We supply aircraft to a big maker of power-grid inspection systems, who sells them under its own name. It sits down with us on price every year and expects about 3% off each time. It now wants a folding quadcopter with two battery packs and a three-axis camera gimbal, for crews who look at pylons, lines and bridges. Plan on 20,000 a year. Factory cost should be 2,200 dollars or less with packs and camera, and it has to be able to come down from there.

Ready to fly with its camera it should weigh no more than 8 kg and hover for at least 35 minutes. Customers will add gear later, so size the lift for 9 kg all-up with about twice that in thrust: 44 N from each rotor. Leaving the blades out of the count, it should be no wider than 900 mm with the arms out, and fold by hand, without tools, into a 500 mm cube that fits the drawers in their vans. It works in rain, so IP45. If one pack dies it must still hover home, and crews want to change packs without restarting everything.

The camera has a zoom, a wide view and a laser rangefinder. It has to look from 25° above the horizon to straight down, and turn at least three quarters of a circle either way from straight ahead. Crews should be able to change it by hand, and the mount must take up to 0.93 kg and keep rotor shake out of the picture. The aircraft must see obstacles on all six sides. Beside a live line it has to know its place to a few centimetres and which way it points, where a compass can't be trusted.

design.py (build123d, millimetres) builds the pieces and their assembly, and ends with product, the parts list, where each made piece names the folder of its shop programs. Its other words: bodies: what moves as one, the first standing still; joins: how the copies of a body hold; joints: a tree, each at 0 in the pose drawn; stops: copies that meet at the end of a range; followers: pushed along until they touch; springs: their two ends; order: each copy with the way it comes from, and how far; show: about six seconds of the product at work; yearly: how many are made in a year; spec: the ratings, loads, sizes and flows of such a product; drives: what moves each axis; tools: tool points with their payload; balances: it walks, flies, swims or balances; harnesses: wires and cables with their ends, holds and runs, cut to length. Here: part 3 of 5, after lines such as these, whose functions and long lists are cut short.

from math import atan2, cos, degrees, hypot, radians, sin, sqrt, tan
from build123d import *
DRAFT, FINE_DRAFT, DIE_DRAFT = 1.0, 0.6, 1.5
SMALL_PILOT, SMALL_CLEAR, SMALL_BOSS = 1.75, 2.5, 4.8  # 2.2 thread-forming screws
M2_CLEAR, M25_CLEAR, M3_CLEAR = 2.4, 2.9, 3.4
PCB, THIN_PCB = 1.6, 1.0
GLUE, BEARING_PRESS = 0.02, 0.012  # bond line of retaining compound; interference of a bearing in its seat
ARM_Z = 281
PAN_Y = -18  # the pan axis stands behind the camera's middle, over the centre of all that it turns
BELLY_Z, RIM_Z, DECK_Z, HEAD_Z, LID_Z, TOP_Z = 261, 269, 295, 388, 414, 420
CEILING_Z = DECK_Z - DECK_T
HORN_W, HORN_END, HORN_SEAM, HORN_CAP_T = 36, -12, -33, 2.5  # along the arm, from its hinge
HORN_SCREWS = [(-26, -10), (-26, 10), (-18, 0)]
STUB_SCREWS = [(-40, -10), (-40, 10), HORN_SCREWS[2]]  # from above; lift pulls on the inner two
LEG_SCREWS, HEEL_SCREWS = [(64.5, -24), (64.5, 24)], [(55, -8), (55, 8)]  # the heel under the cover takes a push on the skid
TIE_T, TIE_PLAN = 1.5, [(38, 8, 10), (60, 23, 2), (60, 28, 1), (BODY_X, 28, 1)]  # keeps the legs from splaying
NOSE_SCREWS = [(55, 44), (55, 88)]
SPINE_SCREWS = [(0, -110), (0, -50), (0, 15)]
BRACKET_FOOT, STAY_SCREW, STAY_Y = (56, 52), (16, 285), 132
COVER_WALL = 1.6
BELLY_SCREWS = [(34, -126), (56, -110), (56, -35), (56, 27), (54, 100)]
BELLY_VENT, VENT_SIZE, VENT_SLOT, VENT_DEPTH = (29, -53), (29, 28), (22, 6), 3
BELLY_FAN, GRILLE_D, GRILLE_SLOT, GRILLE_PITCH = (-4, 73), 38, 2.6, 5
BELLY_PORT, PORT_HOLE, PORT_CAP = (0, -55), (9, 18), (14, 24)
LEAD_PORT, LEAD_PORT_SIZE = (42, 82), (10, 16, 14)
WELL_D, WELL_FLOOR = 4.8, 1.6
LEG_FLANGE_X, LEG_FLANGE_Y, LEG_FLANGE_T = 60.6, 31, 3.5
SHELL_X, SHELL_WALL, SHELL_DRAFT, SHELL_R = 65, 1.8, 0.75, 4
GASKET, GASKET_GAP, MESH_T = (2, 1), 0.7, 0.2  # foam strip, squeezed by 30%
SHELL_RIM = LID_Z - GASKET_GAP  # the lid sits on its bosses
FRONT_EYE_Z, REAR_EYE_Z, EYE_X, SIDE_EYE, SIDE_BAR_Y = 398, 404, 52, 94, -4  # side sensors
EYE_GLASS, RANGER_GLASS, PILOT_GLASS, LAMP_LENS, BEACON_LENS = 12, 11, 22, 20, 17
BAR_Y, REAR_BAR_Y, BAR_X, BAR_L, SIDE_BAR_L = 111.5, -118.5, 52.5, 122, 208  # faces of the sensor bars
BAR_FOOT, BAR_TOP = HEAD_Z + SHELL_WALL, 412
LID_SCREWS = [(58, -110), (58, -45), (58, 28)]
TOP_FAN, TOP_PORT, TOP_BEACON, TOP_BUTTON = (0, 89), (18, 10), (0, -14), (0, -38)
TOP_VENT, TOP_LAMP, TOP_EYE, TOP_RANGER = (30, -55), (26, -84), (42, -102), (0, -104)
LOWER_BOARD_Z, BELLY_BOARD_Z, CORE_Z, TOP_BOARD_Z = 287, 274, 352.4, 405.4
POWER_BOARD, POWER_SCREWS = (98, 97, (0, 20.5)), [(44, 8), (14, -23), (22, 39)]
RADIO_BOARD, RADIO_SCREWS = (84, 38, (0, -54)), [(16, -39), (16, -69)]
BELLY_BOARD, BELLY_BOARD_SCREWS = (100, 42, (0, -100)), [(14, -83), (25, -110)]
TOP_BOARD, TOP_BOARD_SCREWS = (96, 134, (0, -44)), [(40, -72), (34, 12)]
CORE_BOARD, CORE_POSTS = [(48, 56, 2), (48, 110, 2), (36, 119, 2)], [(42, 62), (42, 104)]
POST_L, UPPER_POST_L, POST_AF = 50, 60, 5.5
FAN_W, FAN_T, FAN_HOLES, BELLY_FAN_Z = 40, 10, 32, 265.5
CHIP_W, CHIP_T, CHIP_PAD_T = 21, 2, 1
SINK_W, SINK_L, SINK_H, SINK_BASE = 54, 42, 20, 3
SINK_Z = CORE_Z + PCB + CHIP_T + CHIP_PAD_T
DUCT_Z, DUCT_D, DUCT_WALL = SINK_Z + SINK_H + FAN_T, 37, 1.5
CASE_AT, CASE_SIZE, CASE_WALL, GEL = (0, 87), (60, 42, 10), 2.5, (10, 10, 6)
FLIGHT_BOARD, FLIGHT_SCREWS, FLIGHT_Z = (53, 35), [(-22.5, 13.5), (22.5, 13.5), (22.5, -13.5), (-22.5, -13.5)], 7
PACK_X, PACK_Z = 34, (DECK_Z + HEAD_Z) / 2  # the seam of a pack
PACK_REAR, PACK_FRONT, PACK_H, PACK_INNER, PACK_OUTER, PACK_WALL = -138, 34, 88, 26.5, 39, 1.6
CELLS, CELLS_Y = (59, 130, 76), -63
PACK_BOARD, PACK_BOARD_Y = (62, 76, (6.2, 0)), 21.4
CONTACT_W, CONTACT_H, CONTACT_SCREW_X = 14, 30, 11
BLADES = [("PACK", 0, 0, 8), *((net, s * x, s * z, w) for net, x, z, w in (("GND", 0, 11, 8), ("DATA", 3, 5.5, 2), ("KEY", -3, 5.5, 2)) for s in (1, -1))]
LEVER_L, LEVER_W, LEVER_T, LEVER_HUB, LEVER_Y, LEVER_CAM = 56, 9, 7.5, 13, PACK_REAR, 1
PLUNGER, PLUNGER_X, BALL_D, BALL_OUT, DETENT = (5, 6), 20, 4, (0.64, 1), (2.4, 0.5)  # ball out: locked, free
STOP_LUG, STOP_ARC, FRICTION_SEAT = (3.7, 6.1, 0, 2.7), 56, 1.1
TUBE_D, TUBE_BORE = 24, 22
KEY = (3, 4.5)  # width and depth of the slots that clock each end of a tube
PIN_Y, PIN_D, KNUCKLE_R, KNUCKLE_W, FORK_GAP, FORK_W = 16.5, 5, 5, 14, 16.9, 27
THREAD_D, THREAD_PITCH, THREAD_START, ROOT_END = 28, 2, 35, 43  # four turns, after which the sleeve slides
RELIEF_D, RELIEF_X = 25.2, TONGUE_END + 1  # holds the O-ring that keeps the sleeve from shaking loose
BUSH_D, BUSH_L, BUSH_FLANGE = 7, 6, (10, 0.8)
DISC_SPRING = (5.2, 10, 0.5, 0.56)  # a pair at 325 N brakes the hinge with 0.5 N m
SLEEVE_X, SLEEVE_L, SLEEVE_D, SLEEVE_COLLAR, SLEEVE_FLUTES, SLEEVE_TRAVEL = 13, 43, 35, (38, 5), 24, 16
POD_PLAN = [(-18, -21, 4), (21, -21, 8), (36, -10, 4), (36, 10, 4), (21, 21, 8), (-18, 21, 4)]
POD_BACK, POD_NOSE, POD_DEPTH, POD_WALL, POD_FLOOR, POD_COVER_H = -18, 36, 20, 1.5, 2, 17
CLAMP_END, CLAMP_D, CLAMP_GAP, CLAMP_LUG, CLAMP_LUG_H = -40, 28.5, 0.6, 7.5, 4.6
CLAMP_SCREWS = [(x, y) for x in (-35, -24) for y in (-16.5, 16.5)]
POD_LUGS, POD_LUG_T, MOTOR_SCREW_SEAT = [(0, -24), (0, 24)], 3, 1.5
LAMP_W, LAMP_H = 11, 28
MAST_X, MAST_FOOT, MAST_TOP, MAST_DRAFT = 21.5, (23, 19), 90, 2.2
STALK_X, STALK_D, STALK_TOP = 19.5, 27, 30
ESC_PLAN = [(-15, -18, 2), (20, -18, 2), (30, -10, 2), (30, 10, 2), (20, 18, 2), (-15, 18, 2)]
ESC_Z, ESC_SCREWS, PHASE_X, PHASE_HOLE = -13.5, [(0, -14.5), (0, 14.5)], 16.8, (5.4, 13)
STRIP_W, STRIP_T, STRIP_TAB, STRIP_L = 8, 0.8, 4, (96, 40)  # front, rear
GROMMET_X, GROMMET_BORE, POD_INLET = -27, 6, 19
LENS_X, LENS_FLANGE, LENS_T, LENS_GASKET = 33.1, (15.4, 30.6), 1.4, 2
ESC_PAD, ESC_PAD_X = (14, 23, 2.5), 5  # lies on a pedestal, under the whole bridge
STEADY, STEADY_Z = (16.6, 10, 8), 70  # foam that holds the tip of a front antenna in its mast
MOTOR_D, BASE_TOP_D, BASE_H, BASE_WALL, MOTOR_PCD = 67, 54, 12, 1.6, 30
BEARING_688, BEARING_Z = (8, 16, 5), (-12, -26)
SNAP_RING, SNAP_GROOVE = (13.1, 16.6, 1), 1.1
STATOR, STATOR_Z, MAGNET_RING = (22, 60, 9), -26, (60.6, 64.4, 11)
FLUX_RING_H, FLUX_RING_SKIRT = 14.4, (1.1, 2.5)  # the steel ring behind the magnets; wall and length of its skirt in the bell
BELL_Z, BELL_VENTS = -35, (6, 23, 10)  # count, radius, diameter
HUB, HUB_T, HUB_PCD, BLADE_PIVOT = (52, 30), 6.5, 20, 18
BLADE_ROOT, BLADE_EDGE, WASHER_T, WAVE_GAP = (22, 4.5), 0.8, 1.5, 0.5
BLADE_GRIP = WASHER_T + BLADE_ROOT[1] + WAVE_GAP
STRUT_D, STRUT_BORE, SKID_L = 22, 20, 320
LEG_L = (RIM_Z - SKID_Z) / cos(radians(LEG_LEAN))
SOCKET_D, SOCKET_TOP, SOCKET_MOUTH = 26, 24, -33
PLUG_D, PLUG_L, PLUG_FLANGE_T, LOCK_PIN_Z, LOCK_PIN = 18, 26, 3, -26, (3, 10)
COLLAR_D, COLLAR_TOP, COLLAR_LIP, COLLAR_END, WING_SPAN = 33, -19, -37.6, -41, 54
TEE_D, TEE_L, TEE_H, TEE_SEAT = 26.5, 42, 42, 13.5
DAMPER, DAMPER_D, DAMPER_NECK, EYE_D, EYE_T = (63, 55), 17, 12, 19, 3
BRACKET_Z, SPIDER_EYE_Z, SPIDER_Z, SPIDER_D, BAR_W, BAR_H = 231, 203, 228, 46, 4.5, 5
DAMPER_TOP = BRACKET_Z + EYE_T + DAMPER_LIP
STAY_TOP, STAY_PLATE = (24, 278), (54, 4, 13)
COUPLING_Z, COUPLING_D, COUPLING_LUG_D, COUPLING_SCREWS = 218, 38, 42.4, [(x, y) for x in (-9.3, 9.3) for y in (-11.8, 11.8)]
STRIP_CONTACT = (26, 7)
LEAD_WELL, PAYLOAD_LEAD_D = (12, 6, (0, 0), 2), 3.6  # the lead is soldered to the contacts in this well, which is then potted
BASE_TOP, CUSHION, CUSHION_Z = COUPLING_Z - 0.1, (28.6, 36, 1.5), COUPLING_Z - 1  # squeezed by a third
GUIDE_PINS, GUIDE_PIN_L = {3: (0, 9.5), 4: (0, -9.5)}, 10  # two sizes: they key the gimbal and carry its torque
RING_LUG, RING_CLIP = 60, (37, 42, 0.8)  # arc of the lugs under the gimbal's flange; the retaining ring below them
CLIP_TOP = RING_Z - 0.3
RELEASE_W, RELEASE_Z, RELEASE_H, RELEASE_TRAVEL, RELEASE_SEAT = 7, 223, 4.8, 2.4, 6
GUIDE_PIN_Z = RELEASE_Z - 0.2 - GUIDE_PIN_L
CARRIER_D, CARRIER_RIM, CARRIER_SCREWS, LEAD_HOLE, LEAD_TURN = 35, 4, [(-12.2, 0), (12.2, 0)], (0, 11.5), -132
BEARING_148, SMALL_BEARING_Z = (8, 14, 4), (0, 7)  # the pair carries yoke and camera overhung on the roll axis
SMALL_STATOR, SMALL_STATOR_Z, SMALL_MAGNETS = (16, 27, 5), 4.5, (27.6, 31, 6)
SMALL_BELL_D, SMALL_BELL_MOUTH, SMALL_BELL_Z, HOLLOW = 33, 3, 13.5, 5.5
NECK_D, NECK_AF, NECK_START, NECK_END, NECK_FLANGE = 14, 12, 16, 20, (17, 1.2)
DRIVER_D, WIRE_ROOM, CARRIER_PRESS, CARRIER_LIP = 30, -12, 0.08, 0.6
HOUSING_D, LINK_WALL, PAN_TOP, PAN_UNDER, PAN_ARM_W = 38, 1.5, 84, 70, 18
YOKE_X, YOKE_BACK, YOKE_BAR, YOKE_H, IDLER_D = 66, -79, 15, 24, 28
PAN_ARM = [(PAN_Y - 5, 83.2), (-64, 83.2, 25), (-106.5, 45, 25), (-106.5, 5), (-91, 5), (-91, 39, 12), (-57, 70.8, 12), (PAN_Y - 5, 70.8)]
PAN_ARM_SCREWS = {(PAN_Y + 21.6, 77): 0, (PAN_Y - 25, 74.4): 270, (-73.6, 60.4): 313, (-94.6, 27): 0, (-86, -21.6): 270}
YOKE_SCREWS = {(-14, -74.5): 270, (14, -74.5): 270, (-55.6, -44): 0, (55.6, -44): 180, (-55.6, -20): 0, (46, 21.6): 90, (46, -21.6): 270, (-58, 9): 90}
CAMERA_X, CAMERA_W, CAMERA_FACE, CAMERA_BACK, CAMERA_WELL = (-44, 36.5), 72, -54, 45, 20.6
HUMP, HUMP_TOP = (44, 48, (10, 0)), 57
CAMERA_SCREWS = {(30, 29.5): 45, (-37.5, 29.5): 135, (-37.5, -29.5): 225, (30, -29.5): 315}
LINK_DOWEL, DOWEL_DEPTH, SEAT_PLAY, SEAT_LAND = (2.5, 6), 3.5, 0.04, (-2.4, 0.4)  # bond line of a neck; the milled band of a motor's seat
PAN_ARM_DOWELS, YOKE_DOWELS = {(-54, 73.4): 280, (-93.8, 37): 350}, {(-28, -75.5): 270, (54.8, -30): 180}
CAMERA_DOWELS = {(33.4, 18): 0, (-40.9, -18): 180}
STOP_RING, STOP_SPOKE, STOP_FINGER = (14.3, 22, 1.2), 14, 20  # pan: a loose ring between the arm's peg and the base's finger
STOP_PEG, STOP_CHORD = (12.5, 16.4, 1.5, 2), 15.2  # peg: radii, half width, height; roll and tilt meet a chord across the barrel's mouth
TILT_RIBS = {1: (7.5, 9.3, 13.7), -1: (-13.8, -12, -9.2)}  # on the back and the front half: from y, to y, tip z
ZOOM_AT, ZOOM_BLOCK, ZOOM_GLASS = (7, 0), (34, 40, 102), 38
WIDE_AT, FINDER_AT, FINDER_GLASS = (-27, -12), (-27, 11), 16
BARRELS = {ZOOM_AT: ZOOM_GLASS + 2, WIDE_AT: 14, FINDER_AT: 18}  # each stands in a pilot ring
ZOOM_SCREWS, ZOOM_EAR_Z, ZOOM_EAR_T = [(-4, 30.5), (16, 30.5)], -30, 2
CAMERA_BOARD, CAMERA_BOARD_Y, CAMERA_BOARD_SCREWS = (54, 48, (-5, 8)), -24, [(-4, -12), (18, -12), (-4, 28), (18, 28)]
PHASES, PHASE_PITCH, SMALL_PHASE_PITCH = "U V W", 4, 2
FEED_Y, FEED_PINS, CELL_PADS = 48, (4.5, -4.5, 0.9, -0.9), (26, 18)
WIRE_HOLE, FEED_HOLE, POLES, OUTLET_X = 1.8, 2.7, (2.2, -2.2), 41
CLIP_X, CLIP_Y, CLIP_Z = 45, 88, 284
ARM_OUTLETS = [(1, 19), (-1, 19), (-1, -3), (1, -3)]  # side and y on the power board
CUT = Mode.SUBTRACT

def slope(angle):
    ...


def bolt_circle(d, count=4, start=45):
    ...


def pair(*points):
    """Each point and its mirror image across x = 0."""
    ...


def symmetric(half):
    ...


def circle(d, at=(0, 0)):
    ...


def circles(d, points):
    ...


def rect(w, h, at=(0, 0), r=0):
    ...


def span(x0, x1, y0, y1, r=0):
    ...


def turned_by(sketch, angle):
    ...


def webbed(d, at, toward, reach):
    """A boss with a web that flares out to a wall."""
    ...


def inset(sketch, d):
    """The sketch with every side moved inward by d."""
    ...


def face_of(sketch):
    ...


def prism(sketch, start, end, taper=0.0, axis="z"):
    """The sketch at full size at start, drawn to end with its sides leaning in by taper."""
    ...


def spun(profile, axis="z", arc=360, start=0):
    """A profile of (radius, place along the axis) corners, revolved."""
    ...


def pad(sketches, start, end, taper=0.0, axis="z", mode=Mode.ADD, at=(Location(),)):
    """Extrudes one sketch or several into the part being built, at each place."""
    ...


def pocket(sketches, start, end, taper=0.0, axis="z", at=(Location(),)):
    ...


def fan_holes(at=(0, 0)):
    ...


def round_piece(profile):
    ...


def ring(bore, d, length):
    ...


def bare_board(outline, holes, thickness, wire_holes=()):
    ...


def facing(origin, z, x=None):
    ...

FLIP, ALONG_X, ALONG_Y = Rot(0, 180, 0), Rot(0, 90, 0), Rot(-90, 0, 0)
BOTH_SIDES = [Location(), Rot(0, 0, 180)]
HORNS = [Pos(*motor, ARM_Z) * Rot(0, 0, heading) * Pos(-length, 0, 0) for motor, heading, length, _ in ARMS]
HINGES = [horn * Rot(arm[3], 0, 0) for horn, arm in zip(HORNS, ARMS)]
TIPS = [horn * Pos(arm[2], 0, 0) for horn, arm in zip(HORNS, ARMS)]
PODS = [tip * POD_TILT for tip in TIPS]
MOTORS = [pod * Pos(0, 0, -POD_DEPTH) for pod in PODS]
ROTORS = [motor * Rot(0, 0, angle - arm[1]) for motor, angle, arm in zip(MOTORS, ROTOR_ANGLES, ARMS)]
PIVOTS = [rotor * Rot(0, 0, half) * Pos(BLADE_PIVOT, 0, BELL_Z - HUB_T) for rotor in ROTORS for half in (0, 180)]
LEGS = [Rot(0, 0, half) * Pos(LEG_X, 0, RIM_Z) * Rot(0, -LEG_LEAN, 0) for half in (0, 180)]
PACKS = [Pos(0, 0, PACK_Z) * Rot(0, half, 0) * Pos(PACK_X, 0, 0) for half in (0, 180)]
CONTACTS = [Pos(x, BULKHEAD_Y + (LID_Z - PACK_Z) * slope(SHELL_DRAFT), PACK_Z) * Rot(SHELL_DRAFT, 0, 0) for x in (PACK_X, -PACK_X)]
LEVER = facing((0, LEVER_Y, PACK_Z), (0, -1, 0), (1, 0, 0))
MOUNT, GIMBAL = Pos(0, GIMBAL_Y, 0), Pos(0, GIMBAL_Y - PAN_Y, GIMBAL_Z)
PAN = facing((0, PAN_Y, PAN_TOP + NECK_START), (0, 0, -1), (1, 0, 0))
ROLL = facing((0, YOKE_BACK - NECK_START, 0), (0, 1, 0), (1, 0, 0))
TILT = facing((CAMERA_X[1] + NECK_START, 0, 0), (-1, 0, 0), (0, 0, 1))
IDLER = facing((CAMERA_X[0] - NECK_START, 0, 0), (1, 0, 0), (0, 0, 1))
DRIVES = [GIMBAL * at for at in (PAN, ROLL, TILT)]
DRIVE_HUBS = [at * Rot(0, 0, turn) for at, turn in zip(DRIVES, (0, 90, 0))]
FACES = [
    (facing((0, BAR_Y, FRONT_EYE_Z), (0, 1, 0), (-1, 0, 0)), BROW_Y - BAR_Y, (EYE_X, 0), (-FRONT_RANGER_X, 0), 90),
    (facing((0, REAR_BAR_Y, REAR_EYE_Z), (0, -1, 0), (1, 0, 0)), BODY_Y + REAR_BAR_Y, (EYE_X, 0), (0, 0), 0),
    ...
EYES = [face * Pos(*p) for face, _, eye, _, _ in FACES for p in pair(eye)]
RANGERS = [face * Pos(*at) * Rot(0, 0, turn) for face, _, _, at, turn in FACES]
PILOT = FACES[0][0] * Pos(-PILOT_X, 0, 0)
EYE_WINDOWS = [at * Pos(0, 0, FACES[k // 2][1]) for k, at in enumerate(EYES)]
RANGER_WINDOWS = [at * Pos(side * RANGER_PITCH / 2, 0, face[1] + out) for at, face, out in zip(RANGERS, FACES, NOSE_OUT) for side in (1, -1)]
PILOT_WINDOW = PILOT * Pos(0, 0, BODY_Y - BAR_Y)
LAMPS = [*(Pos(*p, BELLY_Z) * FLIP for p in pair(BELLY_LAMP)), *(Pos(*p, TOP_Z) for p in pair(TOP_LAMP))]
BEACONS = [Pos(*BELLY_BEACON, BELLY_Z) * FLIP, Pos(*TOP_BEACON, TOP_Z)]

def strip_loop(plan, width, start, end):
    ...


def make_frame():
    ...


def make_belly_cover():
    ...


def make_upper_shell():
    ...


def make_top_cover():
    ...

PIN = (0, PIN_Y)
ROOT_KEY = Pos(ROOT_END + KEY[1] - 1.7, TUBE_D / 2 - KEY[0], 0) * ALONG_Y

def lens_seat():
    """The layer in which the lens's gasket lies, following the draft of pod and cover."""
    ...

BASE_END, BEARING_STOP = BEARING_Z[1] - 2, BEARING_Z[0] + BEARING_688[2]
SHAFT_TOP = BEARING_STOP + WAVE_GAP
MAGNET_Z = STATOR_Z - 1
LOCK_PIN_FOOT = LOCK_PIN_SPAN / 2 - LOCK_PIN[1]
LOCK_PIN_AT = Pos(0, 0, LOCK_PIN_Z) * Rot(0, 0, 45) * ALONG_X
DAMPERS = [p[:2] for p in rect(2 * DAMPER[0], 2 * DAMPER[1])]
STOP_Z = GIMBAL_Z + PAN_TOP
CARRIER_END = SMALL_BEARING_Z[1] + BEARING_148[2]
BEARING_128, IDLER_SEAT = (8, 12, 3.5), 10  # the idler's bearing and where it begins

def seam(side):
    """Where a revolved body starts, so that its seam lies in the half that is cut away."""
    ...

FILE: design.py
def motor_housing(at, side, stock=0.0):
    """Outside and room of the barrel round a gimbal motor. Its seat is a milled band between two cast reliefs."""
    r, seat, back, front = HOUSING_D / 2, CARRIER_D / 2 + GLUE, WIRE_ROOM - LINK_WALL, NECK_START - 0.6
    outside = [(0, back), (r, back + 0.6, 2), (r, front - 0.6, 1), (0, front)]
    land = [(seat + 0.15, SEAT_LAND[0] - 0.1), *((seat - stock, z) for z in SEAT_LAND), (seat + 0.15, SEAT_LAND[1] + 0.1)]
    room = [
        (0, WIRE_ROOM), (seat - 0.7, WIRE_ROOM + 0.6, 1), (seat - 0.7, -CARRIER_RIM - 0.1), (seat + 0.15, -CARRIER_RIM - 0.05), *land,
        (seat + 0.15, 2.05), (seat - 0.5, 2.1), (seat - 0.5, NECK_START), (0, NECK_START)
    ]
    return at * spun(outside, start=seam(side)), at * spun(room, start=seam(side))


def stop_chords(at, *sides):
    """Across the mouth of a motor's barrel, at the split."""
    return [at * prism(rect(20, 6, (0, side * (STOP_CHORD + 3))), SMALL_BELL_Z + 0.3, NECK_START) for side in sides]


def neck_seat(at, stock=0.0, flats=True):
    play = 2 * (SEAT_PLAY - stock)
    seat = prism(circle(NECK_D + play), NECK_START - 1, NECK_END + 1)
    return at * (seat & prism(rect(NECK_AF + play, 20), 0, 30) if flats else seat)


def link_half(side, axis, outside, rooms, fills, seats, screws, dowels, depth, floor=WELL_FLOOR):
    """One half of a hollow die-cast link. The half on the + side takes the screw heads."""
    half = prism(rect(400, 400), 0, side * 100, axis=axis)
    with BuildPart() as link:
        for body in outside:
            add(body & half)
        pad(circles(7.4, screws), 0, side * (3 if side > 0 else 7.5), 2 * DIE_DRAFT, axis)
        posts = [
            prism(webbed(6.6 - 2 * (floor - WELL_FLOOR) * slope(DRAFT) if side > 0 else 4.8, p, toward, 5), -side, side * depth, -DRAFT, axis)
            for p, toward in screws.items()
        ]
        posts += [prism(webbed(4.8, p, toward, 5), -side, side * depth, -DRAFT, axis) for p, toward in dowels.items()]
        for room in rooms:
            add(room - (fills + posts), mode=CUT)
        add(seats, mode=CUT)
        if side > 0:
            pocket(circles(4.2, screws), floor, depth, -DRAFT, axis)
    return link.part


def drilled_half(casting, side, axis, screws, dowels, floor=WELL_FLOOR):
    with BuildPart() as link:
        add(casting)
        pocket(circles(M2_CLEAR if side > 0 else 2, screws), 0, floor if side > 0 else -5.2, axis=axis)
        pocket(circles(LINK_DOWEL[0] + side * 0.02, dowels), 0, side * DOWEL_DEPTH, axis=axis)
        pocket(circles(LINK_DOWEL[0] - 0.2, dowels), 0, side * (DOWEL_DEPTH + 0.6), axis=axis)
        if side < 0:
            pocket(circles(1.6, screws), 0, -6.5, axis=axis)
    return link.part


def link_openings(side, stock=0.0):
    """Where the rooms of pan arm, yoke and camera open to the outside."""
    pan_arm = [neck_seat(PAN, stock), motor_housing(ROLL, side, stock)[1]]
    idler = IDLER * prism(circle(BEARING_128[1] + 2 * (GLUE - stock)), IDLER_SEAT + 2, NECK_START)
    yoke = [neck_seat(ROLL * Rot(0, 0, 90), stock), motor_housing(TILT, side, stock)[1], idler]
    return {"pan arm": pan_arm, "yoke": yoke, "camera": [neck_seat(TILT, stock), neck_seat(IDLER, stock, flats=False)]}


MOTOR_SEAT = (CARRIER_D + 2 * GLUE, CARRIER_D + 2 * GLUE, SEAT_LAND[0] - 0.1, SEAT_LAND[1] + 0.2)
NECK_SEAT = (NECK_D + 2 * SEAT_PLAY, NECK_AF + 2 * SEAT_PLAY, NECK_START, NECK_END + 0.2)
LINK_SEATS = {  # name, frame, diameter, across flats, start and end
    "pan arm": [("pan neck", PAN, *NECK_SEAT), ("roll motor", ROLL, *MOTOR_SEAT)],
    "yoke": [("roll neck", ROLL, *NECK_SEAT), ("tilt motor", TILT, *MOTOR_SEAT), ("idler", IDLER, *2 * [BEARING_128[1] + 2 * GLUE], IDLER_SEAT - 0.3, NECK_START)],
    "camera": [("tilt neck", TILT, *NECK_SEAT), ("idler neck", IDLER, NECK_SEAT[0], NECK_SEAT[0], *NECK_SEAT[2:])],
}


def pan_arm_casting(side, stock=0.0):
    r, w = HOUSING_D / 2, LINK_WALL
    barrel, barrel_room = motor_housing(ROLL, side, stock)
    disc, disc_room = (
        Pos(0, PAN_Y) * (spun(span(0, reach, PAN_UNDER - 1, PAN_TOP + 1), start=seam(side)) & prism(span(-30, 30, low, high), 0, side * 30, DIE_DRAFT, "x"))
        for reach, low, high in ((r, PAN_UNDER - 0.2, PAN_TOP), (r - w, PAN_UNDER + w - 0.2, PAN_TOP - 3.9))
    )
    beam = prism(PAN_ARM, 0, side * PAN_ARM_W / 2, DIE_DRAFT, "x")
    beam_room = prism([(min(y, PAN_Y - 12), *rest) for y, *rest in inset(PAN_ARM, w)], 0, side * (PAN_ARM_W / 2 - w), 2 * DIE_DRAFT, "x")
    web = prism(rect(6, 6.2, (PAN_Y + r - 0.4, (PAN_UNDER + PAN_TOP) / 2)), 0, 2.5 if side > 0 else -7.5, 2 * DIE_DRAFT, "x")  # to the boss of the front screw
    near, far, half, _ = STOP_PEG
    peg = prism(span(PAN_Y - far, PAN_Y - near, PAN_TOP - 1, PAN_TOP + STOP_RING[2] + 0.6), 0, side * half, DIE_DRAFT, "x")
    outside, rooms = [disc, barrel, beam, web, peg], [disc_room, barrel_room, beam_room]
    return link_half(side, "x", outside, rooms, stop_chords(ROLL, 1, -1), [neck_seat(PAN, stock)], PAN_ARM_SCREWS, PAN_ARM_DOWELS, r + 1)


def make_pan_arm():
    return drilled_half(pan_arm_casting(-1), -1, "x", PAN_ARM_SCREWS, PAN_ARM_DOWELS)


def make_pan_arm_cover():
    return drilled_half(pan_arm_casting(1), 1, "x", PAN_ARM_SCREWS, PAN_ARM_DOWELS)


def yoke_casting(side, stock=0.0):
    x, inner, w, r = YOKE_X - 1.2, YOKE_X - 14, LINK_WALL, IDLER_D / 2
    plan = symmetric([(x, YOKE_BACK, 28), (x, 0), (inner, 0), (inner, YOKE_BACK + YOKE_BAR, 12)])
    barrel, barrel_room = motor_housing(TILT, side, stock)
    back, seat = CAMERA_X[0] + YOKE_X, BEARING_128[1] / 2 + GLUE - stock
    idler = IDLER * spun([(0, NECK_START - back), (r, NECK_START - back + 0.5, 2), (r, NECK_START - 1.1, 1), (0, NECK_START - 0.6)], start=seam(side))
    hollow = [(0, NECK_START - back + w), (r - w, NECK_START - back + w + 0.5, 1), (r - w, IDLER_SEAT - 0.5), (seat, IDLER_SEAT - 0.2)]
    hollow += [(seat, NECK_START), (0, NECK_START)]  # the idler bearing finds its own place along the bore
    near, far, half, height = STOP_PEG
    peg = prism(span(near, far, YOKE_BACK - height, YOKE_BACK + 1), 0, side * half, DIE_DRAFT)
    outside = [prism(plan, 0, side * YOKE_H / 2, DIE_DRAFT), barrel, idler, peg]
    rooms = [prism(inset(plan, w), 0, side * (YOKE_H / 2 - w), 2 * DIE_DRAFT), barrel_room, IDLER * spun(hollow, start=seam(side))]
    fills = [prism(span(-12, 12, YOKE_BACK - 2, YOKE_BACK + 3.8), 0, side * YOKE_H, -DIE_DRAFT), *stop_chords(TILT, 1)]
    return link_half(side, "z", outside, rooms, fills, [neck_seat(ROLL * Rot(0, 0, 90), stock)], YOKE_SCREWS, YOKE_DOWELS, HOUSING_D / 2 + 1)


def make_yoke():
    return drilled_half(yoke_casting(-1), -1, "z", YOKE_SCREWS, YOKE_DOWELS)


def make_yoke_cover():
    return drilled_half(yoke_casting(1), 1, "z", YOKE_SCREWS, YOKE_DOWELS)


CAMERA_WINDOWS = [(Pos(*p, CAMERA_FACE + 1) * FLIP, d) for p, d in ((ZOOM_AT, ZOOM_GLASS), (WIDE_AT, EYE_GLASS), (FINDER_AT, FINDER_GLASS))]
CAMERA_FLOOR = CAMERA_FACE + 2.2

def camera_casting(side, stock=0.0):
    def box(sketch, start, end, edge):
        solid = prism(sketch, start, end, DRAFT)
        return solid.fillet(edge, solid.faces().sort_by(Axis.Z)[-1 if side > 0 else 0].edges())

    plan, w = span(*CAMERA_X, -CAMERA_W / 2, CAMERA_W / 2, 10), LINK_WALL
    outside = [box(plan, 0, CAMERA_BACK if side > 0 else CAMERA_FACE, 5)]
    rooms = [box(inset(plan, w), 0, CAMERA_BACK - w if side > 0 else CAMERA_FLOOR, 5 - w)]
    seats = link_openings(side, stock)["camera"]
    y0, y1, tip = TILT_RIBS[side]
    outside.append(prism(span(CAMERA_X[1] - 1, CAMERA_X[1] + STOP_PEG[3] - 0.1, y0, y1), tip, 0, -FINE_DRAFT))
    fills = [prism(rect(7.6, 22, (x, 0), 1.5), 0, side * 60, -DRAFT) for x in CAMERA_X]
    if side > 0:
        outside.append(box(rect(*HUMP, 7), CAMERA_BACK - 6, HUMP_TOP, 4))
        rooms.append(box(inset(rect(*HUMP, 7), w), CAMERA_BACK - 8, HUMP_TOP - w, 4 - w))
    else:
        seats += [at * prism(circle(d + more), start, 2, -3) for at, d in CAMERA_WINDOWS for more, start in ((0.2, 0), (-3, -1.5))]
        fills += [prism(webbed(4.8, p, 90, 5), ZOOM_EAR_Z, CAMERA_FACE, -DRAFT) for p in ZOOM_SCREWS]
        pilot = [(0.05, -1), (0.1, 0), (0.25, 2.5), (1.4, 2.5), (1.6, -1)]
        fills += [Pos(*p, CAMERA_FLOOR) * spun([(d / 2 + r, z) for r, z in pilot]) for p, d in BARRELS.items()]
    return link_half(side, "z", outside, rooms, fills, seats, CAMERA_SCREWS, CAMERA_DOWELS, 60, CAMERA_WELL)


def make_camera_front():
    with BuildPart() as front:
        add(drilled_half(camera_casting(-1), -1, "z", CAMERA_SCREWS, CAMERA_DOWELS))
        pocket(circles(2, ZOOM_SCREWS), ZOOM_EAR_Z, ZOOM_EAR_Z - 5.2)
        pocket(circles(1.6, ZOOM_SCREWS), ZOOM_EAR_Z, ZOOM_EAR_Z - 6.5)
    return front.part


def make_camera_back():
    return drilled_half(camera_casting(1), 1, "z", CAMERA_SCREWS, CAMERA_DOWELS, CAMERA_WELL)


# ======== Bare boards. Those that hang face down are symmetric about x = 0.

MOUNTING = 2.4  # screw hole in a board
ESC_WIRES = [(PHASE_X, k * PHASE_PITCH) for k in (-1, 0, 1)]
POWER_WIRES = circles(FEED_HOLE, pair(*((PACK_X + x, FEED_Y) for x in FEED_PINS[:2])))
BOARDS = {  # outline, holes, thickness, plated holes for wires
    "speed_controller": (ESC_PLAN, [*circles(2.2, ESC_SCREWS), rect(STRIP_T + 0.3, STRIP_TAB + 1.2, (MAST_X, 0), 0.5)], PCB, circles(WIRE_HOLE, ESC_WIRES)),
    "power_board": (rect(*POWER_BOARD, 3), circles(MOUNTING, pair(*POWER_SCREWS)), PCB, POWER_WIRES),
    "radio_board": (rect(*RADIO_BOARD, 3), circles(MOUNTING, pair(*RADIO_SCREWS)), PCB),
    "belly_board": (rect(*BELLY_BOARD, 12), circles(MOUNTING, pair(*BELLY_BOARD_SCREWS)), PCB),
    "top_board": (rect(*TOP_BOARD, 3), circles(MOUNTING, pair(*TOP_BOARD_SCREWS)), PCB),
    "core_board": (symmetric(CORE_BOARD), circles(3.2, pair(*CORE_POSTS) + fan_holes(TOP_FAN)), PCB),
    "flight_controller": (rect(*FLIGHT_BOARD, r=3), circles(2.2, FLIGHT_SCREWS), PCB),
    "pack_board": (rect(*PACK_BOARD, 2), [], PCB, circles(FEED_HOLE, [(CELL_PADS[0] + x, CELL_PADS[1]) for x in FEED_PINS[:2]])),
    "gimbal_driver": (circle(DRIVER_D), [circle(HOLLOW + 0.5), *circles(2.2, CARRIER_SCREWS)], THIN_PCB),
    "camera_board": (rect(*CAMERA_BOARD, 2), circles(2.2, CAMERA_BOARD_SCREWS), PCB),
    "front_sensor_bar": (
        symmetric([(30, -12, 1), (30, BAR_FOOT - FRONT_EYE_Z, 1), (BAR_L / 2, BAR_FOOT - FRONT_EYE_Z), (BAR_L / 2, BAR_TOP - FRONT_EYE_Z, 1)]), [], PCB
    ),
    "rear_sensor_bar": (span(-BAR_L / 2, BAR_L / 2, BAR_FOOT - REAR_EYE_Z, BAR_TOP - REAR_EYE_Z, 1), [], PCB),
    "side_sensor_bar": (span(-SIDE_BAR_L / 2, SIDE_BAR_L / 2, BAR_FOOT - REAR_EYE_Z, BAR_TOP - REAR_EYE_Z, 1), [], PCB),
    **{
        f"{end}_antenna_strip": (symmetric([(STRIP_TAB / 2, 0), (STRIP_TAB / 2, PCB, 0.5), (STRIP_W / 2, PCB), (STRIP_W / 2, length, 1)]), [], STRIP_T)
        for end, length in zip(("front", "rear"), STRIP_L)
    },
}


def make_front_sensor_bar():
    return bare_board(*BOARDS["front_sensor_bar"])


def make_rear_sensor_bar():
    return bare_board(*BOARDS["rear_sensor_bar"])


def make_side_sensor_bar():
    return bare_board(*BOARDS["side_sensor_bar"])


def make_belly_board():
    return bare_board(*BOARDS["belly_board"])


def make_top_board():
    return bare_board(*BOARDS["top_board"])


def make_power_board():
    return bare_board(*BOARDS["power_board"])


def make_radio_board():
    return bare_board(*BOARDS["radio_board"])


def make_core_board():
    return bare_board(*BOARDS["core_board"])


def make_flight_controller():
    return bare_board(*BOARDS["flight_controller"])


def make_pack_board():
    return bare_board(*BOARDS["pack_board"])


def make_speed_controller():
    return bare_board(*BOARDS["speed_controller"])


def make_front_antenna_strip():
    return bare_board(*BOARDS["front_antenna_strip"])


def make_rear_antenna_strip():
    return bare_board(*BOARDS["rear_antenna_strip"])


def make_gimbal_driver():
    return bare_board(*BOARDS["gimbal_driver"])


def make_camera_board():
    return bare_board(*BOARDS["camera_board"])


# ======== Bought pieces


def cap_screw(d, length):
    """ISO 4762."""
    head, key = {2: (3.8, 1.5), 2.5: (4.5, 2), 3: (5.5, 2.5)}[d]
    with BuildPart() as screw:
        revolve(Plane.XZ * face_of([(0, d), (head / 2, d, d / 10), (head / 2, 0), (d / 2, 0), (d / 2, -length), (0, -length)]), Axis.Z)
        pocket(bolt_circle(key / cos(radians(30)), 6, 0), d, 0.45 * d)
    return screw.part


def button_screw(length, d=3):
    """ISO 7380."""
    r, h, key = {3: (2.85, 1.65, 2), 4: (3.8, 2.2, 2.5)}[d]
    with BuildPart() as screw:
        revolve(Plane.XZ * face_of([(0, h), (0.65 * key, h), (r - 0.35, h / 2), (r, 0.25), (r, 0), (d / 2, 0), (d / 2, -length), (0, -length)]), Axis.Z)
        pocket(bolt_circle(key / cos(radians(30)), 6, 0), h, 0.4 * h)
    return screw.part


def tapping_screw(d, length):
    head, h = {2.2: (4.2, 1.8), 2.9: (5.5, 2.4)}[d]
    with BuildPart() as screw:
        revolve(
            Plane.XZ * face_of([(0, h), (head / 2, h, h / 2), (head / 2, 0), (d / 2, 0), (d / 2, 0.8 * d - length), (0.1 * d, -length), (0, -length)]), Axis.Z
        )
        pocket([rect(d, 0.5), rect(0.5, d)], h, h / 2)
    return screw.part


def raceway(r, width):
    """The track in which the balls hold the inner ring."""
    return [(r, 0.3 * width), (r - 0.08 * width, 0.4 * width), (r - 0.08 * width, 0.6 * width), (r, 0.7 * width)]


def bearing_inner(bore, d, width):
    land = (bore + 0.32 * (d - bore)) / 2
    return round_piece([(bore / 2, 0), (land, 0), *raceway(land, width), (land, width), (bore / 2, width)])


def bearing_outer(bore, d, width):
    """The outer ring, with balls and shields drawn as a narrower band."""
    land, band = (d - 0.32 * (d - bore)) / 2, (bore + 0.32 * (d - bore)) / 2 + 0.03
    return round_piece(
        [(d / 2, 0), (land, 0), (land, 0.3), (band, 0.3), *raceway(band, width), (band, width - 0.3), (land, width - 0.3), (land, width), (d / 2, width)]
    )


def snap_ring(bore, d, t):
    with BuildPart() as clip:
        pad(circle(d), 0, t)
        pocket([circle(bore), rect(d, 3, (d / 2, 0))], 0, t)
    return clip.part


def make_lead_grommet():
    hole = rect(*PHASE_HOLE, r=2.5)
    with BuildPart() as grommet:
        pad(inset(hole, -0.6), 0, 0.6)
        pad(hole, 0, -4.2)
        pocket(inset(hole, 0.8), 0.6, -4.2)
    return grommet.part


def foam_loop(plan, width, thickness):
    with BuildPart() as gasket:
        add(strip_loop(plan, width, 0, thickness))
    return gasket.part


def make_pod_gasket():
    """The strip on one side of the pod's rim, from the grommet to the lens."""
    with BuildPart() as gasket:
        add(strip_loop(POD_PLAN, POD_WALL, 0, GASKET[1]))
        pocket([span(-50, 0, -50, POD_INLET / 2 + 0.2), span(0, 50, -50, LAMP_W / 2 - 0.1)], 0, GASKET[1])
    return gasket.part


def make_lens_gasket():
    with BuildPart() as gasket:
        pad(rect(*LENS_FLANGE, r=2), -LENS_T, LENS_GASKET)
        pocket(rect(LAMP_W, LAMP_H, r=2.5), -LENS_T, LENS_GASKET)
        add(lens_seat(), mode=Mode.INTERSECT)
    return gasket.part


def make_antenna_foam():
    with BuildPart() as foam:
        pad(rect(*STEADY[:2], r=4), 0, STEADY[2])
        pocket(rect(STRIP_T, STRIP_W), 0, STEADY[2])
    return foam.part


def make_plunger_case():
    """GN 614. Its spring is not drawn."""
    (d, length), r = PLUNGER, BALL_D / 2 + 0.03
    return round_piece([(0, length), (d / 2, length), (d / 2, 0), (r - 0.28, 0), (r, 0.5), (r, BALL_D), (0, BALL_D)])


def dowel(d, length):
    """ISO 2338."""
    r, c = d / 2, d / 10
    return round_piece([(0, 0), (r - c, 0), (r, c), (r, length - c), (r - c, length), (0, length)])


def make_disc_spring():
    """DIN 2093, at its fitted height."""
    bore, d, t, h = DISC_SPRING
    return round_piece([(d / 2, 0), (d / 2, t), (bore / 2, h), (bore / 2, h - t)])


def slotted_tube(bore, d, length, near, far):
    """A carbon tube with key slots at these angles in its two ends."""
    with BuildPart() as tube:
        add(ring(bore, d, length))
        for angles, end, depth in ((near, 0, KEY[1]), (far, length, -KEY[1])):
            pocket([turned_by(rect(d / 2, KEY[0] + 0.06, (d / 2, 0)), angle) for angle in angles], end, end + depth)
    return tube.part


def arm_tube(length, cant):
    """At the root it has one slot for a left arm and one for a right arm."""
    return slotted_tube(TUBE_BORE, TUBE_D, tube_length(length), (90 + cant, 270 - cant), (0,))


def wound_stator(bore, d, stack, slots, overhang):
    r = d / 2
    with BuildPart() as stator:
        pad(circle(d), 0, stack)
        start = max(0.66 * r, bore / 2 + 1.6)
        coil = span(start, r - 1.2, -2.7 * start / slots, 2.7 * start / slots)
        pad([turned_by(coil, 360 * k / slots) for k in range(slots)], -overhang, stack + overhang)
        pocket([circle(bore), *(turned_by(rect(1.6, 1, (r, 0)), 360 * (k + 0.5) / slots) for k in range(slots))], 0, stack)
    return stator.part


def make_rotor_magnets():
    """The magnets in their steel flux ring, which is the motor's outer wall."""
    (bore, back, length), (wall, skirt), r = MAGNET_RING, FLUX_RING_SKIRT, MOTOR_D / 2
    inside = [(back / 2, FLUX_RING_H), (back / 2, length), (bore / 2, length), (bore / 2, 0), (back / 2 - wall, 0), (back / 2 - wall, -skirt)]
    return round_piece([*inside, (back / 2, -skirt), (back / 2, 0), (r, 0), (r, FLUX_RING_H)])


def hex_post(length):
    with BuildPart() as post:
        pad(bolt_circle(POST_AF / cos(radians(30)), 6, 0), 0, length)
        pad(circle(3), 0, -6)
        pocket(circle(3), length, length - 8)
    return post.part


def make_fan():
    with BuildPart() as fan:
        pad(rect(FAN_W, FAN_W, r=4), 0, FAN_T)
        pocket([circle(FAN_W - 2), *circles(M3_CLEAR, fan_holes())], 0, FAN_T)
        pad(circle(18), 0, FAN_T - 1)
        pad([rect(FAN_W - 1, 2), rect(2, FAN_W - 1)], 0, 1.2)
        pad(turned_by(rect(8, 0.7), 40), 7.5, 18, axis="x", at=[Rot(0, 0, 360 * k / 7) * Pos(0, 0, 5.3) for k in range(7)])
    return fan.part


def lens_module(w, d, h, barrel, length, lenses=((0, 0),)):
    with BuildPart() as module:
        pad(rect(w, d), 0, h)
        pad(circles(barrel, lenses), h, length)
        pocket(circles(0.7 * barrel, lenses), length, length - 0.8, 30)
    return module.part


def make_contact_block():
    with BuildPart() as contact:
        pad(rect(CONTACT_W, CONTACT_H, r=1), -1, 13, axis="y")
        pad(rect(2 * CONTACT_SCREW_X + 7, 12, r=2), SHELL_WALL, SHELL_WALL + 5, axis="y")
        pad([rect(w, 0.8, (x, z)) for _, x, z, w in BLADES], -1, -10, axis="y")
        pocket(circles(3, pair((CONTACT_SCREW_X, 0))), 0, 8, axis="y")
    return contact.part


def make_pack_receptacle():
    length = PACK_FRONT + 0.5 - PACK_BOARD_Y - PCB
    with BuildPart() as receptacle:
        pad(rect(CONTACT_W, CONTACT_H), 0, length)
        pocket([rect(w + 0.6, 1.2, (x, -z)) for _, x, z, w in BLADES], length, 3)
    return receptacle.part


def make_cable_clip():
    foot = CEILING_Z - CLIP_Z
    with BuildPart() as clip:
        pad(rect(10, 10, r=1), foot - 1.2, foot)
        pad([circle(GROMMET_BORE + 2.4), span(-1, 1, 0, foot)], -2.5, 2.5, axis="y")
        pocket(circle(GROMMET_BORE), -3, 3, axis="y")
    return clip.part


def make_lead_port():
    w, d, h = LEAD_PORT_SIZE
    with BuildPart() as port:
        pad(rect(w, d, r=2), 0, h)
        pad(span(-w - 3, 0, -d / 2, d / 2), h - 1.6, h)
        pocket([*circles(SMALL_CLEAR, [(-w, -4.5), (-w, 4.5)])], 0, h)
        pocket(rect(w - 4, d - 4), 0, 6)
    return port.part


def make_lead_plug():
    w, d, _ = LEAD_PORT_SIZE
    with BuildPart() as plug:
        pad(rect(w - 1, d - 1, r=3), 0, -7, 5)
        pad(rect(w - 3.94, d - 3.94), 0, 5.8)
    return plug.part


def make_socket_contact():
    with BuildPart() as strip:
        pad(rect(*STRIP_CONTACT, r=1), COUPLING_Z, SPIDER_Z)
        pocket(rect(21, 1.8), COUPLING_Z, COUPLING_Z + 5)
    return strip.part


def make_lead_potting():
    """Keeps rain off the solder joints and holds the lead's jacket."""
    with BuildPart() as potting:
        pad(rect(*LEAD_WELL), SPIDER_Z, SPIDER_Z + EYE_T)
        pocket(circle(PAYLOAD_LEAD_D), SPIDER_Z, SPIDER_Z + EYE_T)
    return potting.part


def make_gimbal_contact():
    with BuildPart() as strip:
        pad(rect(*STRIP_CONTACT, r=1), BASE_TOP, COUPLING_Z - 2.5)
        pad(rect(20.8, 1.8), BASE_TOP, COUPLING_Z + 4)  # the socket's springs bear on both faces
    return strip.part


SPRING_D, SPRING_WIRE, SPRING_L = 3.5, 0.4, COUPLING_D / 2 - 4.55 - RELEASE_SEAT


def make_release_spring():
    return ring(SPRING_D - 2 * SPRING_WIRE, SPRING_D, SPRING_L)


def make_zoom_block():
    w, d, length = ZOOM_BLOCK
    with BuildPart() as zoom:
        pad(rect(w, d, ZOOM_AT, 3), CAMERA_FLOOR + 25, CAMERA_FLOOR + length)
        pad(circle(BARRELS[ZOOM_AT], ZOOM_AT), CAMERA_FLOOR, CAMERA_FLOOR + 25)
        pad(span(ZOOM_SCREWS[0][0] - 3, ZOOM_SCREWS[1][0] + 3, 0, ZOOM_SCREWS[0][1] + 2.5, 2), ZOOM_EAR_Z, ZOOM_EAR_Z + ZOOM_EAR_T)
        pocket(circles(2.2, ZOOM_SCREWS), ZOOM_EAR_Z, ZOOM_EAR_Z + ZOOM_EAR_T)
        pocket(circle(ZOOM_GLASS - 5, ZOOM_AT), CAMERA_FLOOR, CAMERA_FLOOR + 4, 45)
        pad(circles(4.5, CAMERA_BOARD_SCREWS), -d / 2, CAMERA_BOARD_Y, axis="y")
        pocket(circles(2, CAMERA_BOARD_SCREWS), CAMERA_BOARD_Y, CAMERA_BOARD_Y + 5, axis="y")
    return zoom.part


# ======== Where the copies stand


def on(frames, *places):
    return [frame * place for frame in frames for place in places]


def over(points, z):
    return [Pos(*p, z) for p in points]


def under(points, z):
    return [Pos(*p, z) * FLIP for p in points]


def tube_length(arm):
    return arm + POD_BACK - 1 - ROOT_END


HERE = [Location()]
CASE = Pos(*CASE_AT, DECK_Z + GEL[2])
STRIP = facing((MAST_X + STRIP_T / 2, 0, ESC_Z), (-1, 0, 0), (0, -1, 0))
STALK = Pos(STALK_X, 0, STALK_TOP)
LENS = facing((LENS_X, 0, 0), (1, 0, 0), (0, 1, 0))
BLADE = Pos(0, 0, -WASHER_T - BLADE_ROOT[1] / 2)
STRUT_TOP = SOCKET_MOUTH - PLUG_FLANGE_T
STRUT_L = LEG_L + STRUT_TOP - TEE_SEAT
MODULE_L = 24
CAMERA_BOARD_AT = GIMBAL * facing((0, CAMERA_BOARD_Y, 0), (0, -1, 0), (1, 0, 0))

PLACES = {
    # Body
    "Frame": HERE,
    "Belly cover": HERE,
    "Upper shell": HERE,
    "Top cover": HERE,
    "Spine": HERE,
    "Horn cap": on(HORNS, Rot(180, 0, 0)),
    "Pack lever": [LEVER],
    "Lever screw": [LEVER * Pos(0, 0, LEVER_T + WAVE_GAP)],
    "Lever friction ring": [LEVER * Pos(0, 0, LEVER_T + (WAVE_GAP - FRICTION_SEAT) / 2)],
    "Lever insert": [LEVER],
    "Detent plunger": on([LEVER], *over(pair((PLUNGER_X, 0)), 0)),
    "Detent ball": on([LEVER], *over(pair((PLUNGER_X, 0)), BALL_D / 2 - BALL_OUT[0])),
    "Belly insert": under(pair(*LEG_SCREWS, *HEEL_SCREWS), RIM_Z + TIE_T) + under(pair(BRACKET_FOOT), BELLY_Z),
    "Deck insert": over(pair(*CORE_POSTS), CORE_Z - POST_L),
    "Nose insert": [Pos(x, STAY_Y, z) * ALONG_Y for x, z in pair(STAY_SCREW)],
    "Deck screw": under(SPINE_SCREWS + pair(*NOSE_SCREWS), CEILING_Z),
    "Head screw": over(SPINE_SCREWS, BAR_FOOT),
    "Belly screw": under(pair(*BELLY_SCREWS), RIM_Z - WELL_FLOOR),
    "Top screw": over(pair(*LID_SCREWS), LID_Z + WELL_FLOOR),
    "Top post screw": over(pair(CORE_POSTS[1]), LID_Z + WELL_FLOOR),
    "Lid gasket": [Pos(0, 0, SHELL_RIM)],
    "Deck gasket": [Pos(0, 0, DECK_Z - GASKET_GAP)],
    "Fan mesh": under([TOP_FAN], TOP_Z - COVER_WALL) + over([BELLY_FAN], BELLY_Z + COVER_WALL),
    "Top vent mesh": under(pair(TOP_VENT), TOP_Z - COVER_WALL),
    "Belly vent mesh": over(pair(BELLY_VENT), BELLY_Z + COVER_WALL + VENT_DEPTH),
    "Lamp lens": LAMPS,
    "Beacon dome": BEACONS,
    "Port cap": under([BELLY_PORT], BELLY_Z) + over(pair(TOP_PORT), TOP_Z),
    "Power button": over([TOP_BUTTON], TOP_Z - COVER_WALL),
    # Sensors
    "Front sensor bar": [FACES[0][0] * Pos(0, 0, -PCB)],
    "Rear sensor bar": [FACES[1][0] * Pos(0, 0, -PCB)],
    "Side sensor bar": [FACES[k][0] * Pos(0, 0, -PCB) for k in (2, 3)],
    "Belly board": [FACES[4][0] * Pos(0, 0, -PCB)],
    "Top board": [FACES[5][0] * Pos(0, 0, -PCB)],
    "Vision camera": EYES,
    "Infrared ranger": RANGERS,
    "Pilot camera": [PILOT],
    "Vision window": EYE_WINDOWS,
    "Infrared window": RANGER_WINDOWS,
    "Pilot window": [PILOT_WINDOW],
    # Boards and cooling
    "Power board": under([(0, 0)], LOWER_BOARD_Z),
    "Radio board": under([(0, 0)], LOWER_BOARD_Z),
    "Core board": over([(0, 0)], CORE_Z),
    "Flight controller": [CASE * Pos(0, 0, FLIGHT_Z)],
    "Inertial case": [CASE],
    "Gel mount": [Pos(CASE_AT[0] + x, CASE_AT[1] + y, DECK_Z) for x, y in FLIGHT_SCREWS],
    "Flight screw": on([CASE], *over(FLIGHT_SCREWS, FLIGHT_Z + PCB)),
    "Lower board screw": under(pair(*POWER_SCREWS, *RADIO_SCREWS), LOWER_BOARD_Z - PCB),
    "Belly board screw": under(pair(*BELLY_BOARD_SCREWS), BELLY_BOARD_Z - PCB),
    "Top board screw": over(pair(*TOP_BOARD_SCREWS), TOP_BOARD_Z + PCB),
    "Core post": over(pair(*CORE_POSTS), CORE_Z - POST_L),
    "Upper post": over(pair(CORE_POSTS[1]), CORE_Z + PCB),
    "Core screw": over(pair(CORE_POSTS[0]), CORE_Z + PCB),
    "Vision processor": over([TOP_FAN], CORE_Z + PCB),
    "Processor pad": over([TOP_FAN], CORE_Z + PCB + CHIP_T),
    "Heat sink": over([TOP_FAN], SINK_Z),
    "Sink spacer": over(fan_holes(TOP_FAN), CORE_Z + PCB),
    "Sink screw": under(fan_holes(TOP_FAN), CORE_Z),
    "Fan": [Pos(*TOP_FAN, SINK_Z + SINK_H), Pos(*BELLY_FAN, BELLY_FAN_Z)],
    "Fan duct": over([TOP_FAN], DUCT_Z),
    "Duct screw": over(fan_holes(TOP_FAN), DUCT_Z + DUCT_WALL),
    "Belly fan screw": under(fan_holes(BELLY_FAN)[2:], BELLY_FAN_Z),
    "Contact block": CONTACTS,
    "Contact screw": on(CONTACTS, *(Pos(x, 0, 0) * Rot(90, 0, 0) for x in (CONTACT_SCREW_X, -CONTACT_SCREW_X))),
    "Bay seal": on(CONTACTS, Rot(90, 0, 0)),
    "Cable clip": over([(side * CLIP_X, CLIP_Y if y > 0 else -CLIP_Y) for side, y in ARM_OUTLETS], CLIP_Z),
    "Lead port": over([LEAD_PORT], BELLY_Z),
    "Lead port screw": under([(LEAD_PORT[0] - LEAD_PORT_SIZE[0], LEAD_PORT[1] + y) for y in (-4.5, 4.5)], BELLY_Z + LEAD_PORT_SIZE[2] - 1.6),
    "Lead plug": over([LEAD_PORT], BELLY_Z),
    # Packs
    "Pack outer shell": PACKS,
    "Pack inner shell": PACKS,
    "Cell stack": on(PACKS, Pos(CELLS[0] / 2 + PACK_WALL - PACK_INNER, CELLS_Y, -CELLS[2] / 2)),
    "Pack board": on(PACKS, Pos(0, PACK_BOARD_Y, 0) * ALONG_Y),
    "Pack receptacle": on(PACKS, Pos(0, PACK_BOARD_Y + PCB, 0) * ALONG_Y),
    "Pack button": on(PACKS, Pos(0, PACK_REAR, 0) * Rot(90, 0, 0)),
    # Arms
    "Right stub": [HINGES[0], HINGES[3]],
    "Left stub": [HINGES[1], HINGES[2]],
    "Stub screw": on(HORNS, *over(STUB_SCREWS, DECK_Z - ARM_Z)),
    "Horn screw": on(HORNS, *under(HORN_SCREWS, RIM_Z - HORN_CAP_T - ARM_Z)),
    "Arm root": HINGES,
    "Tube key": on(HINGES, ROOT_KEY),
    "Hinge bush": on(HINGES, *over([PIN], KNUCKLE_W / 2), *under([PIN], -KNUCKLE_W / 2)),
    "Hinge disc spring": on(HINGES, *over([PIN], KNUCKLE_W / 2 + BUSH_FLANGE[1]), *under([PIN], -KNUCKLE_W / 2 - BUSH_FLANGE[1])),
    "Hinge pin": on(HINGES, *over([PIN], FORK_W / 2)),
    "Pin washer": on(HINGES, *under([PIN], -FORK_W / 2)),
    "Pin screw": on(HINGES, *under([PIN], -FORK_W / 2 - 0.5)),
    "Lock sleeve": on(HINGES, Pos(SLEEVE_X, 0, 0) * ALONG_X),
    "Sleeve friction ring": on(HINGES, Pos(RELIEF_X + 1, 0, 0) * ALONG_X),
    "Front arm tube": on(HORNS[:2], Pos(ROOT_END, 0, 0) * ALONG_X),
    "Rear arm tube": on(HORNS[2:], Pos(ROOT_END, 0, 0) * ALONG_X),
    "Tube grommet": on(TIPS, ALONG_X),
    "Motor pod": PODS,
    "Clamp cap": PODS,
    "Clamp screw": on(PODS, *over(CLAMP_SCREWS, CLAMP_LUG_H)),
    "Speed controller": on(PODS, Pos(0, 0, ESC_Z)),
    "Lead grommet": on(MOTORS, Pos(PHASE_X, 0, POD_FLOOR)),
    "Controller pad": on(PODS, Pos(ESC_PAD_X, 0, ESC_Z - ESC_PAD[2])),
    "Controller screw": on(PODS, *over(ESC_SCREWS, ESC_Z + PCB)),
    "Front pod cover": PODS[:2],
    "Rear pod cover": PODS[2:],
    "Pod screw": on(PODS, *over(POD_LUGS, POD_LUG_T)),
    "Arm lens": on(PODS, LENS),
    "Pod gasket": on(PODS, Location(), Pos(0, 0, GASKET[1]) * Rot(180, 0, 0)),
    "Lens gasket": on(PODS, LENS),
    "Front antenna strip": on(PODS[:2], STRIP),
    "Rear antenna strip": on(PODS[2:], STRIP),
    "Antenna foam": on(PODS[:2], Pos(MAST_X, 0, STEADY_Z)),
    "Cap base": on(PODS[2:], STALK),
    "RTK antenna": on(PODS[2:], STALK * Pos(0, 0, 2)),
    "Antenna cap": on(PODS[2:], STALK),
    # Rotors
    "Motor base": MOTORS,
    "Motor screw": on(MOTORS, *over(bolt_circle(MOTOR_PCD), MOTOR_SCREW_SEAT)),
    "Rotor stator": on(MOTORS, Pos(0, 0, STATOR_Z)),
    "Rotor magnets": on(ROTORS, Pos(0, 0, MAGNET_Z)),
    "Rotor bearing outer": on(MOTORS, *(Pos(0, 0, z) for z in BEARING_Z)),
    "Rotor bearing inner": on(MOTORS, *(Pos(0, 0, z) for z in BEARING_Z)),
    "Bearing spacer": on(MOTORS, Pos(0, 0, BEARING_Z[1] + BEARING_688[2])),
    "Motor bell": ROTORS,
    "Motor shaft": ROTORS[::2],
    "CW shaft": ROTORS[1::2],
    "Snap ring": on(MOTORS, Pos(0, 0, BEARING_Z[1] - SNAP_RING[2])),
    "Shaft wave washer": on(ROTORS, Pos(0, 0, BEARING_STOP)),
    "Shaft washer": on(ROTORS, Pos(0, 0, SHAFT_TOP)),
    "Shaft screw": on(ROTORS[::2], Pos(0, 0, SHAFT_TOP + 0.8)),
    "CW shaft screw": on(ROTORS[1::2], Pos(0, 0, SHAFT_TOP + 0.8)),
    "Propeller hub": on(ROTORS, Pos(0, 0, BELL_Z)),
    "Hub screw": on(ROTORS, *under(bolt_circle(HUB_PCD), BELL_Z - 3.5)),
    "CCW blade": on(PIVOTS[0:2] + PIVOTS[4:6], BLADE),
    "CW blade": on(PIVOTS[2:4] + PIVOTS[6:8], BLADE),
    "Blade washer": on(PIVOTS, Pos(0, 0, -WASHER_T)),
    "Blade wave washer": on(PIVOTS, Pos(0, 0, -BLADE_GRIP)),
    "Blade retainer": on(PIVOTS, Pos(0, 0, -BLADE_GRIP - 1)),
    "Blade screw": on(PIVOTS, Pos(0, 0, -BLADE_GRIP - 1) * FLIP),
    # Legs
    "Leg tie": [Pos(0, 0, RIM_Z)],
    "Leg socket": LEGS,
    "Leg screw": under(pair(*LEG_SCREWS), RIM_Z - LEG_FLANGE_T),
    "Heel screw": under(pair(*HEEL_SCREWS), RIM_Z - LEG_FLANGE_T),
    "Lock pin": on(on(LEGS, *BOTH_SIDES), LOCK_PIN_AT * Pos(0, 0, LOCK_PIN_FOOT)),
    "Strut plug": LEGS,
    "Collar ring": on(LEGS, Pos(0, 0, (STRUT_TOP + COLLAR_LIP) / 2)),
    "Leg collar": LEGS,
    "Strut": on(LEGS, Pos(0, 0, TEE_SEAT - LEG_L)),
    "Skid tee": on(LEGS, Pos(0, 0, -LEG_L)),

    "Skid": on(LEGS, Pos(0, -SKID_L / 2, -LEG_L) * ALONG_Y),
    "Skid foot": on(LEGS, *(Pos(0, side * SKID_L / 2, -LEG_L) * Rot(-90 * side, 0, 0) for side in (1, -1))),
    # Payload mount
    "Payload bracket": [MOUNT],
    "Bracket screw": under(pair(BRACKET_FOOT), BELLY_Z - 4),
    "Stay screw": [Pos(x, STAY_Y + STAY_PLATE[1], z) * ALONG_Y for x, z in pair(STAY_SCREW)],
    "Damper": on([MOUNT], *over(DAMPERS, 0)),
    "Catch pin": on([MOUNT], *over(DAMPERS, 0)),
    "Damper cap": on([MOUNT], *over(DAMPERS, 0)),
    "Catch screw": on([MOUNT], *over(DAMPERS, DAMPER_TOP + WELL_FLOOR)),
    "Spoked plate": [MOUNT],
    "Payload socket": [MOUNT],
    "Socket screw": on([MOUNT], *over(COUPLING_SCREWS, SPIDER_Z + EYE_T)),
    "Socket contact": [MOUNT],
    "Lead potting": [MOUNT],
    "Small guide pin": on([MOUNT], Pos(*GUIDE_PINS[3], GUIDE_PIN_Z)),
    "Large guide pin": on([MOUNT], Pos(*GUIDE_PINS[4], GUIDE_PIN_Z)),
    "Release button": [MOUNT],
    "Release spring": [MOUNT * Pos(0, RELEASE_SEAT, RELEASE_Z + RELEASE_H / 2) * ALONG_Y],
    # Gimbal
    "Lock ring": [MOUNT],
    "Ring retainer": [MOUNT * Pos(0, 0, CLIP_TOP - RING_CLIP[2] - 0.1)],
    "Gimbal base": [MOUNT],
    "Coupling cushion": [MOUNT * Pos(0, 0, CUSHION_Z)],
    "Gimbal contact": [MOUNT],
    "Pan stop ring": [MOUNT * Pos(0, 0, STOP_Z)],
    "Stator carrier": DRIVES,
    "Gimbal stator": on(DRIVES, Pos(0, 0, SMALL_STATOR_Z)),
    "Gimbal magnets": on(DRIVES, Pos(0, 0, SMALL_STATOR_Z - 0.5)),
    "Gimbal bearing outer": on(DRIVES, *(Pos(0, 0, z) for z in SMALL_BEARING_Z)),
    "Gimbal bearing inner": on(DRIVES, *(Pos(0, 0, z) for z in SMALL_BEARING_Z)),
    "Small spacer": on(DRIVES, Pos(0, 0, SMALL_BEARING_Z[0] + BEARING_148[2])),
    "Hollow shaft": DRIVES,
    "Preload shim": on(DRIVES, Pos(0, 0, CARRIER_END)),
    "Inner spacer": on(DRIVES, Pos(0, 0, SMALL_BEARING_Z[0] + BEARING_148[2])),
    "Encoder magnet": on(DRIVES, Pos(0, 0, -1.6)),
    "Gimbal bell": DRIVE_HUBS,
    "Gimbal driver": on(DRIVES, Pos(0, 0, -CARRIER_RIM - THIN_PCB)),
    "Driver screw": on(DRIVES, *under(CARRIER_SCREWS, -CARRIER_RIM - THIN_PCB)),
    "Pan arm": [GIMBAL],
    "Pan arm cover": [GIMBAL],
    "Pan arm screw": [GIMBAL * Pos(WELL_FLOOR, y, z) * ALONG_X for y, z in PAN_ARM_SCREWS],
    "Yoke": [GIMBAL],
    "Yoke cover": [GIMBAL],
    "Yoke screw": on([GIMBAL], *over(YOKE_SCREWS, WELL_FLOOR)),
    "Idler pin": [GIMBAL * IDLER],
    "Idler bearing outer": [GIMBAL * IDLER * Pos(0, 0, IDLER_SEAT)],
    "Idler bearing inner": [GIMBAL * IDLER * Pos(0, 0, IDLER_SEAT)],
    "Camera front": [GIMBAL],
    "Camera back": [GIMBAL],
    "Camera screw": on([GIMBAL], *over(CAMERA_SCREWS, CAMERA_WELL)),
    "Link dowel": on(on([GIMBAL], *(Pos(0, *p) * ALONG_X for p in PAN_ARM_DOWELS), *over([*YOKE_DOWELS, *CAMERA_DOWELS], 0)), Pos(0, 0, -LINK_DOWEL[1] / 2)),
    "Zoom block": [GIMBAL],
    "Zoom screw": on([GIMBAL], *over(ZOOM_SCREWS, ZOOM_EAR_Z + ZOOM_EAR_T)),
    "Wide camera": on([GIMBAL], *under([WIDE_AT], CAMERA_FLOOR + MODULE_L)),
    "Rangefinder": on([GIMBAL], *under([FINDER_AT], CAMERA_FLOOR + MODULE_L)),
    "Zoom window": [GIMBAL * CAMERA_WINDOWS[0][0]],
    "Wide window": [GIMBAL * CAMERA_WINDOWS[1][0]],
    "Finder window": [GIMBAL * CAMERA_WINDOWS[2][0]],
    "Camera board": [CAMERA_BOARD_AT],
    "Camera board screw": on([CAMERA_BOARD_AT], *over(CAMERA_BOARD_SCREWS, PCB)),
}


def placed(piece, name):
    return [place * piece for place in PLACES[name]]


if __name__ == "__main__":
    assembly = Compound(
        children=[
            *placed(make_frame(), "Frame"),  # Frame
            *placed(make_belly_cover(), "Belly cover"),  # Belly cover
            *placed(make_upper_shell(), "Upper shell"),  # Upper shell
            *placed(make_top_cover(), "Top cover"),  # Top cover
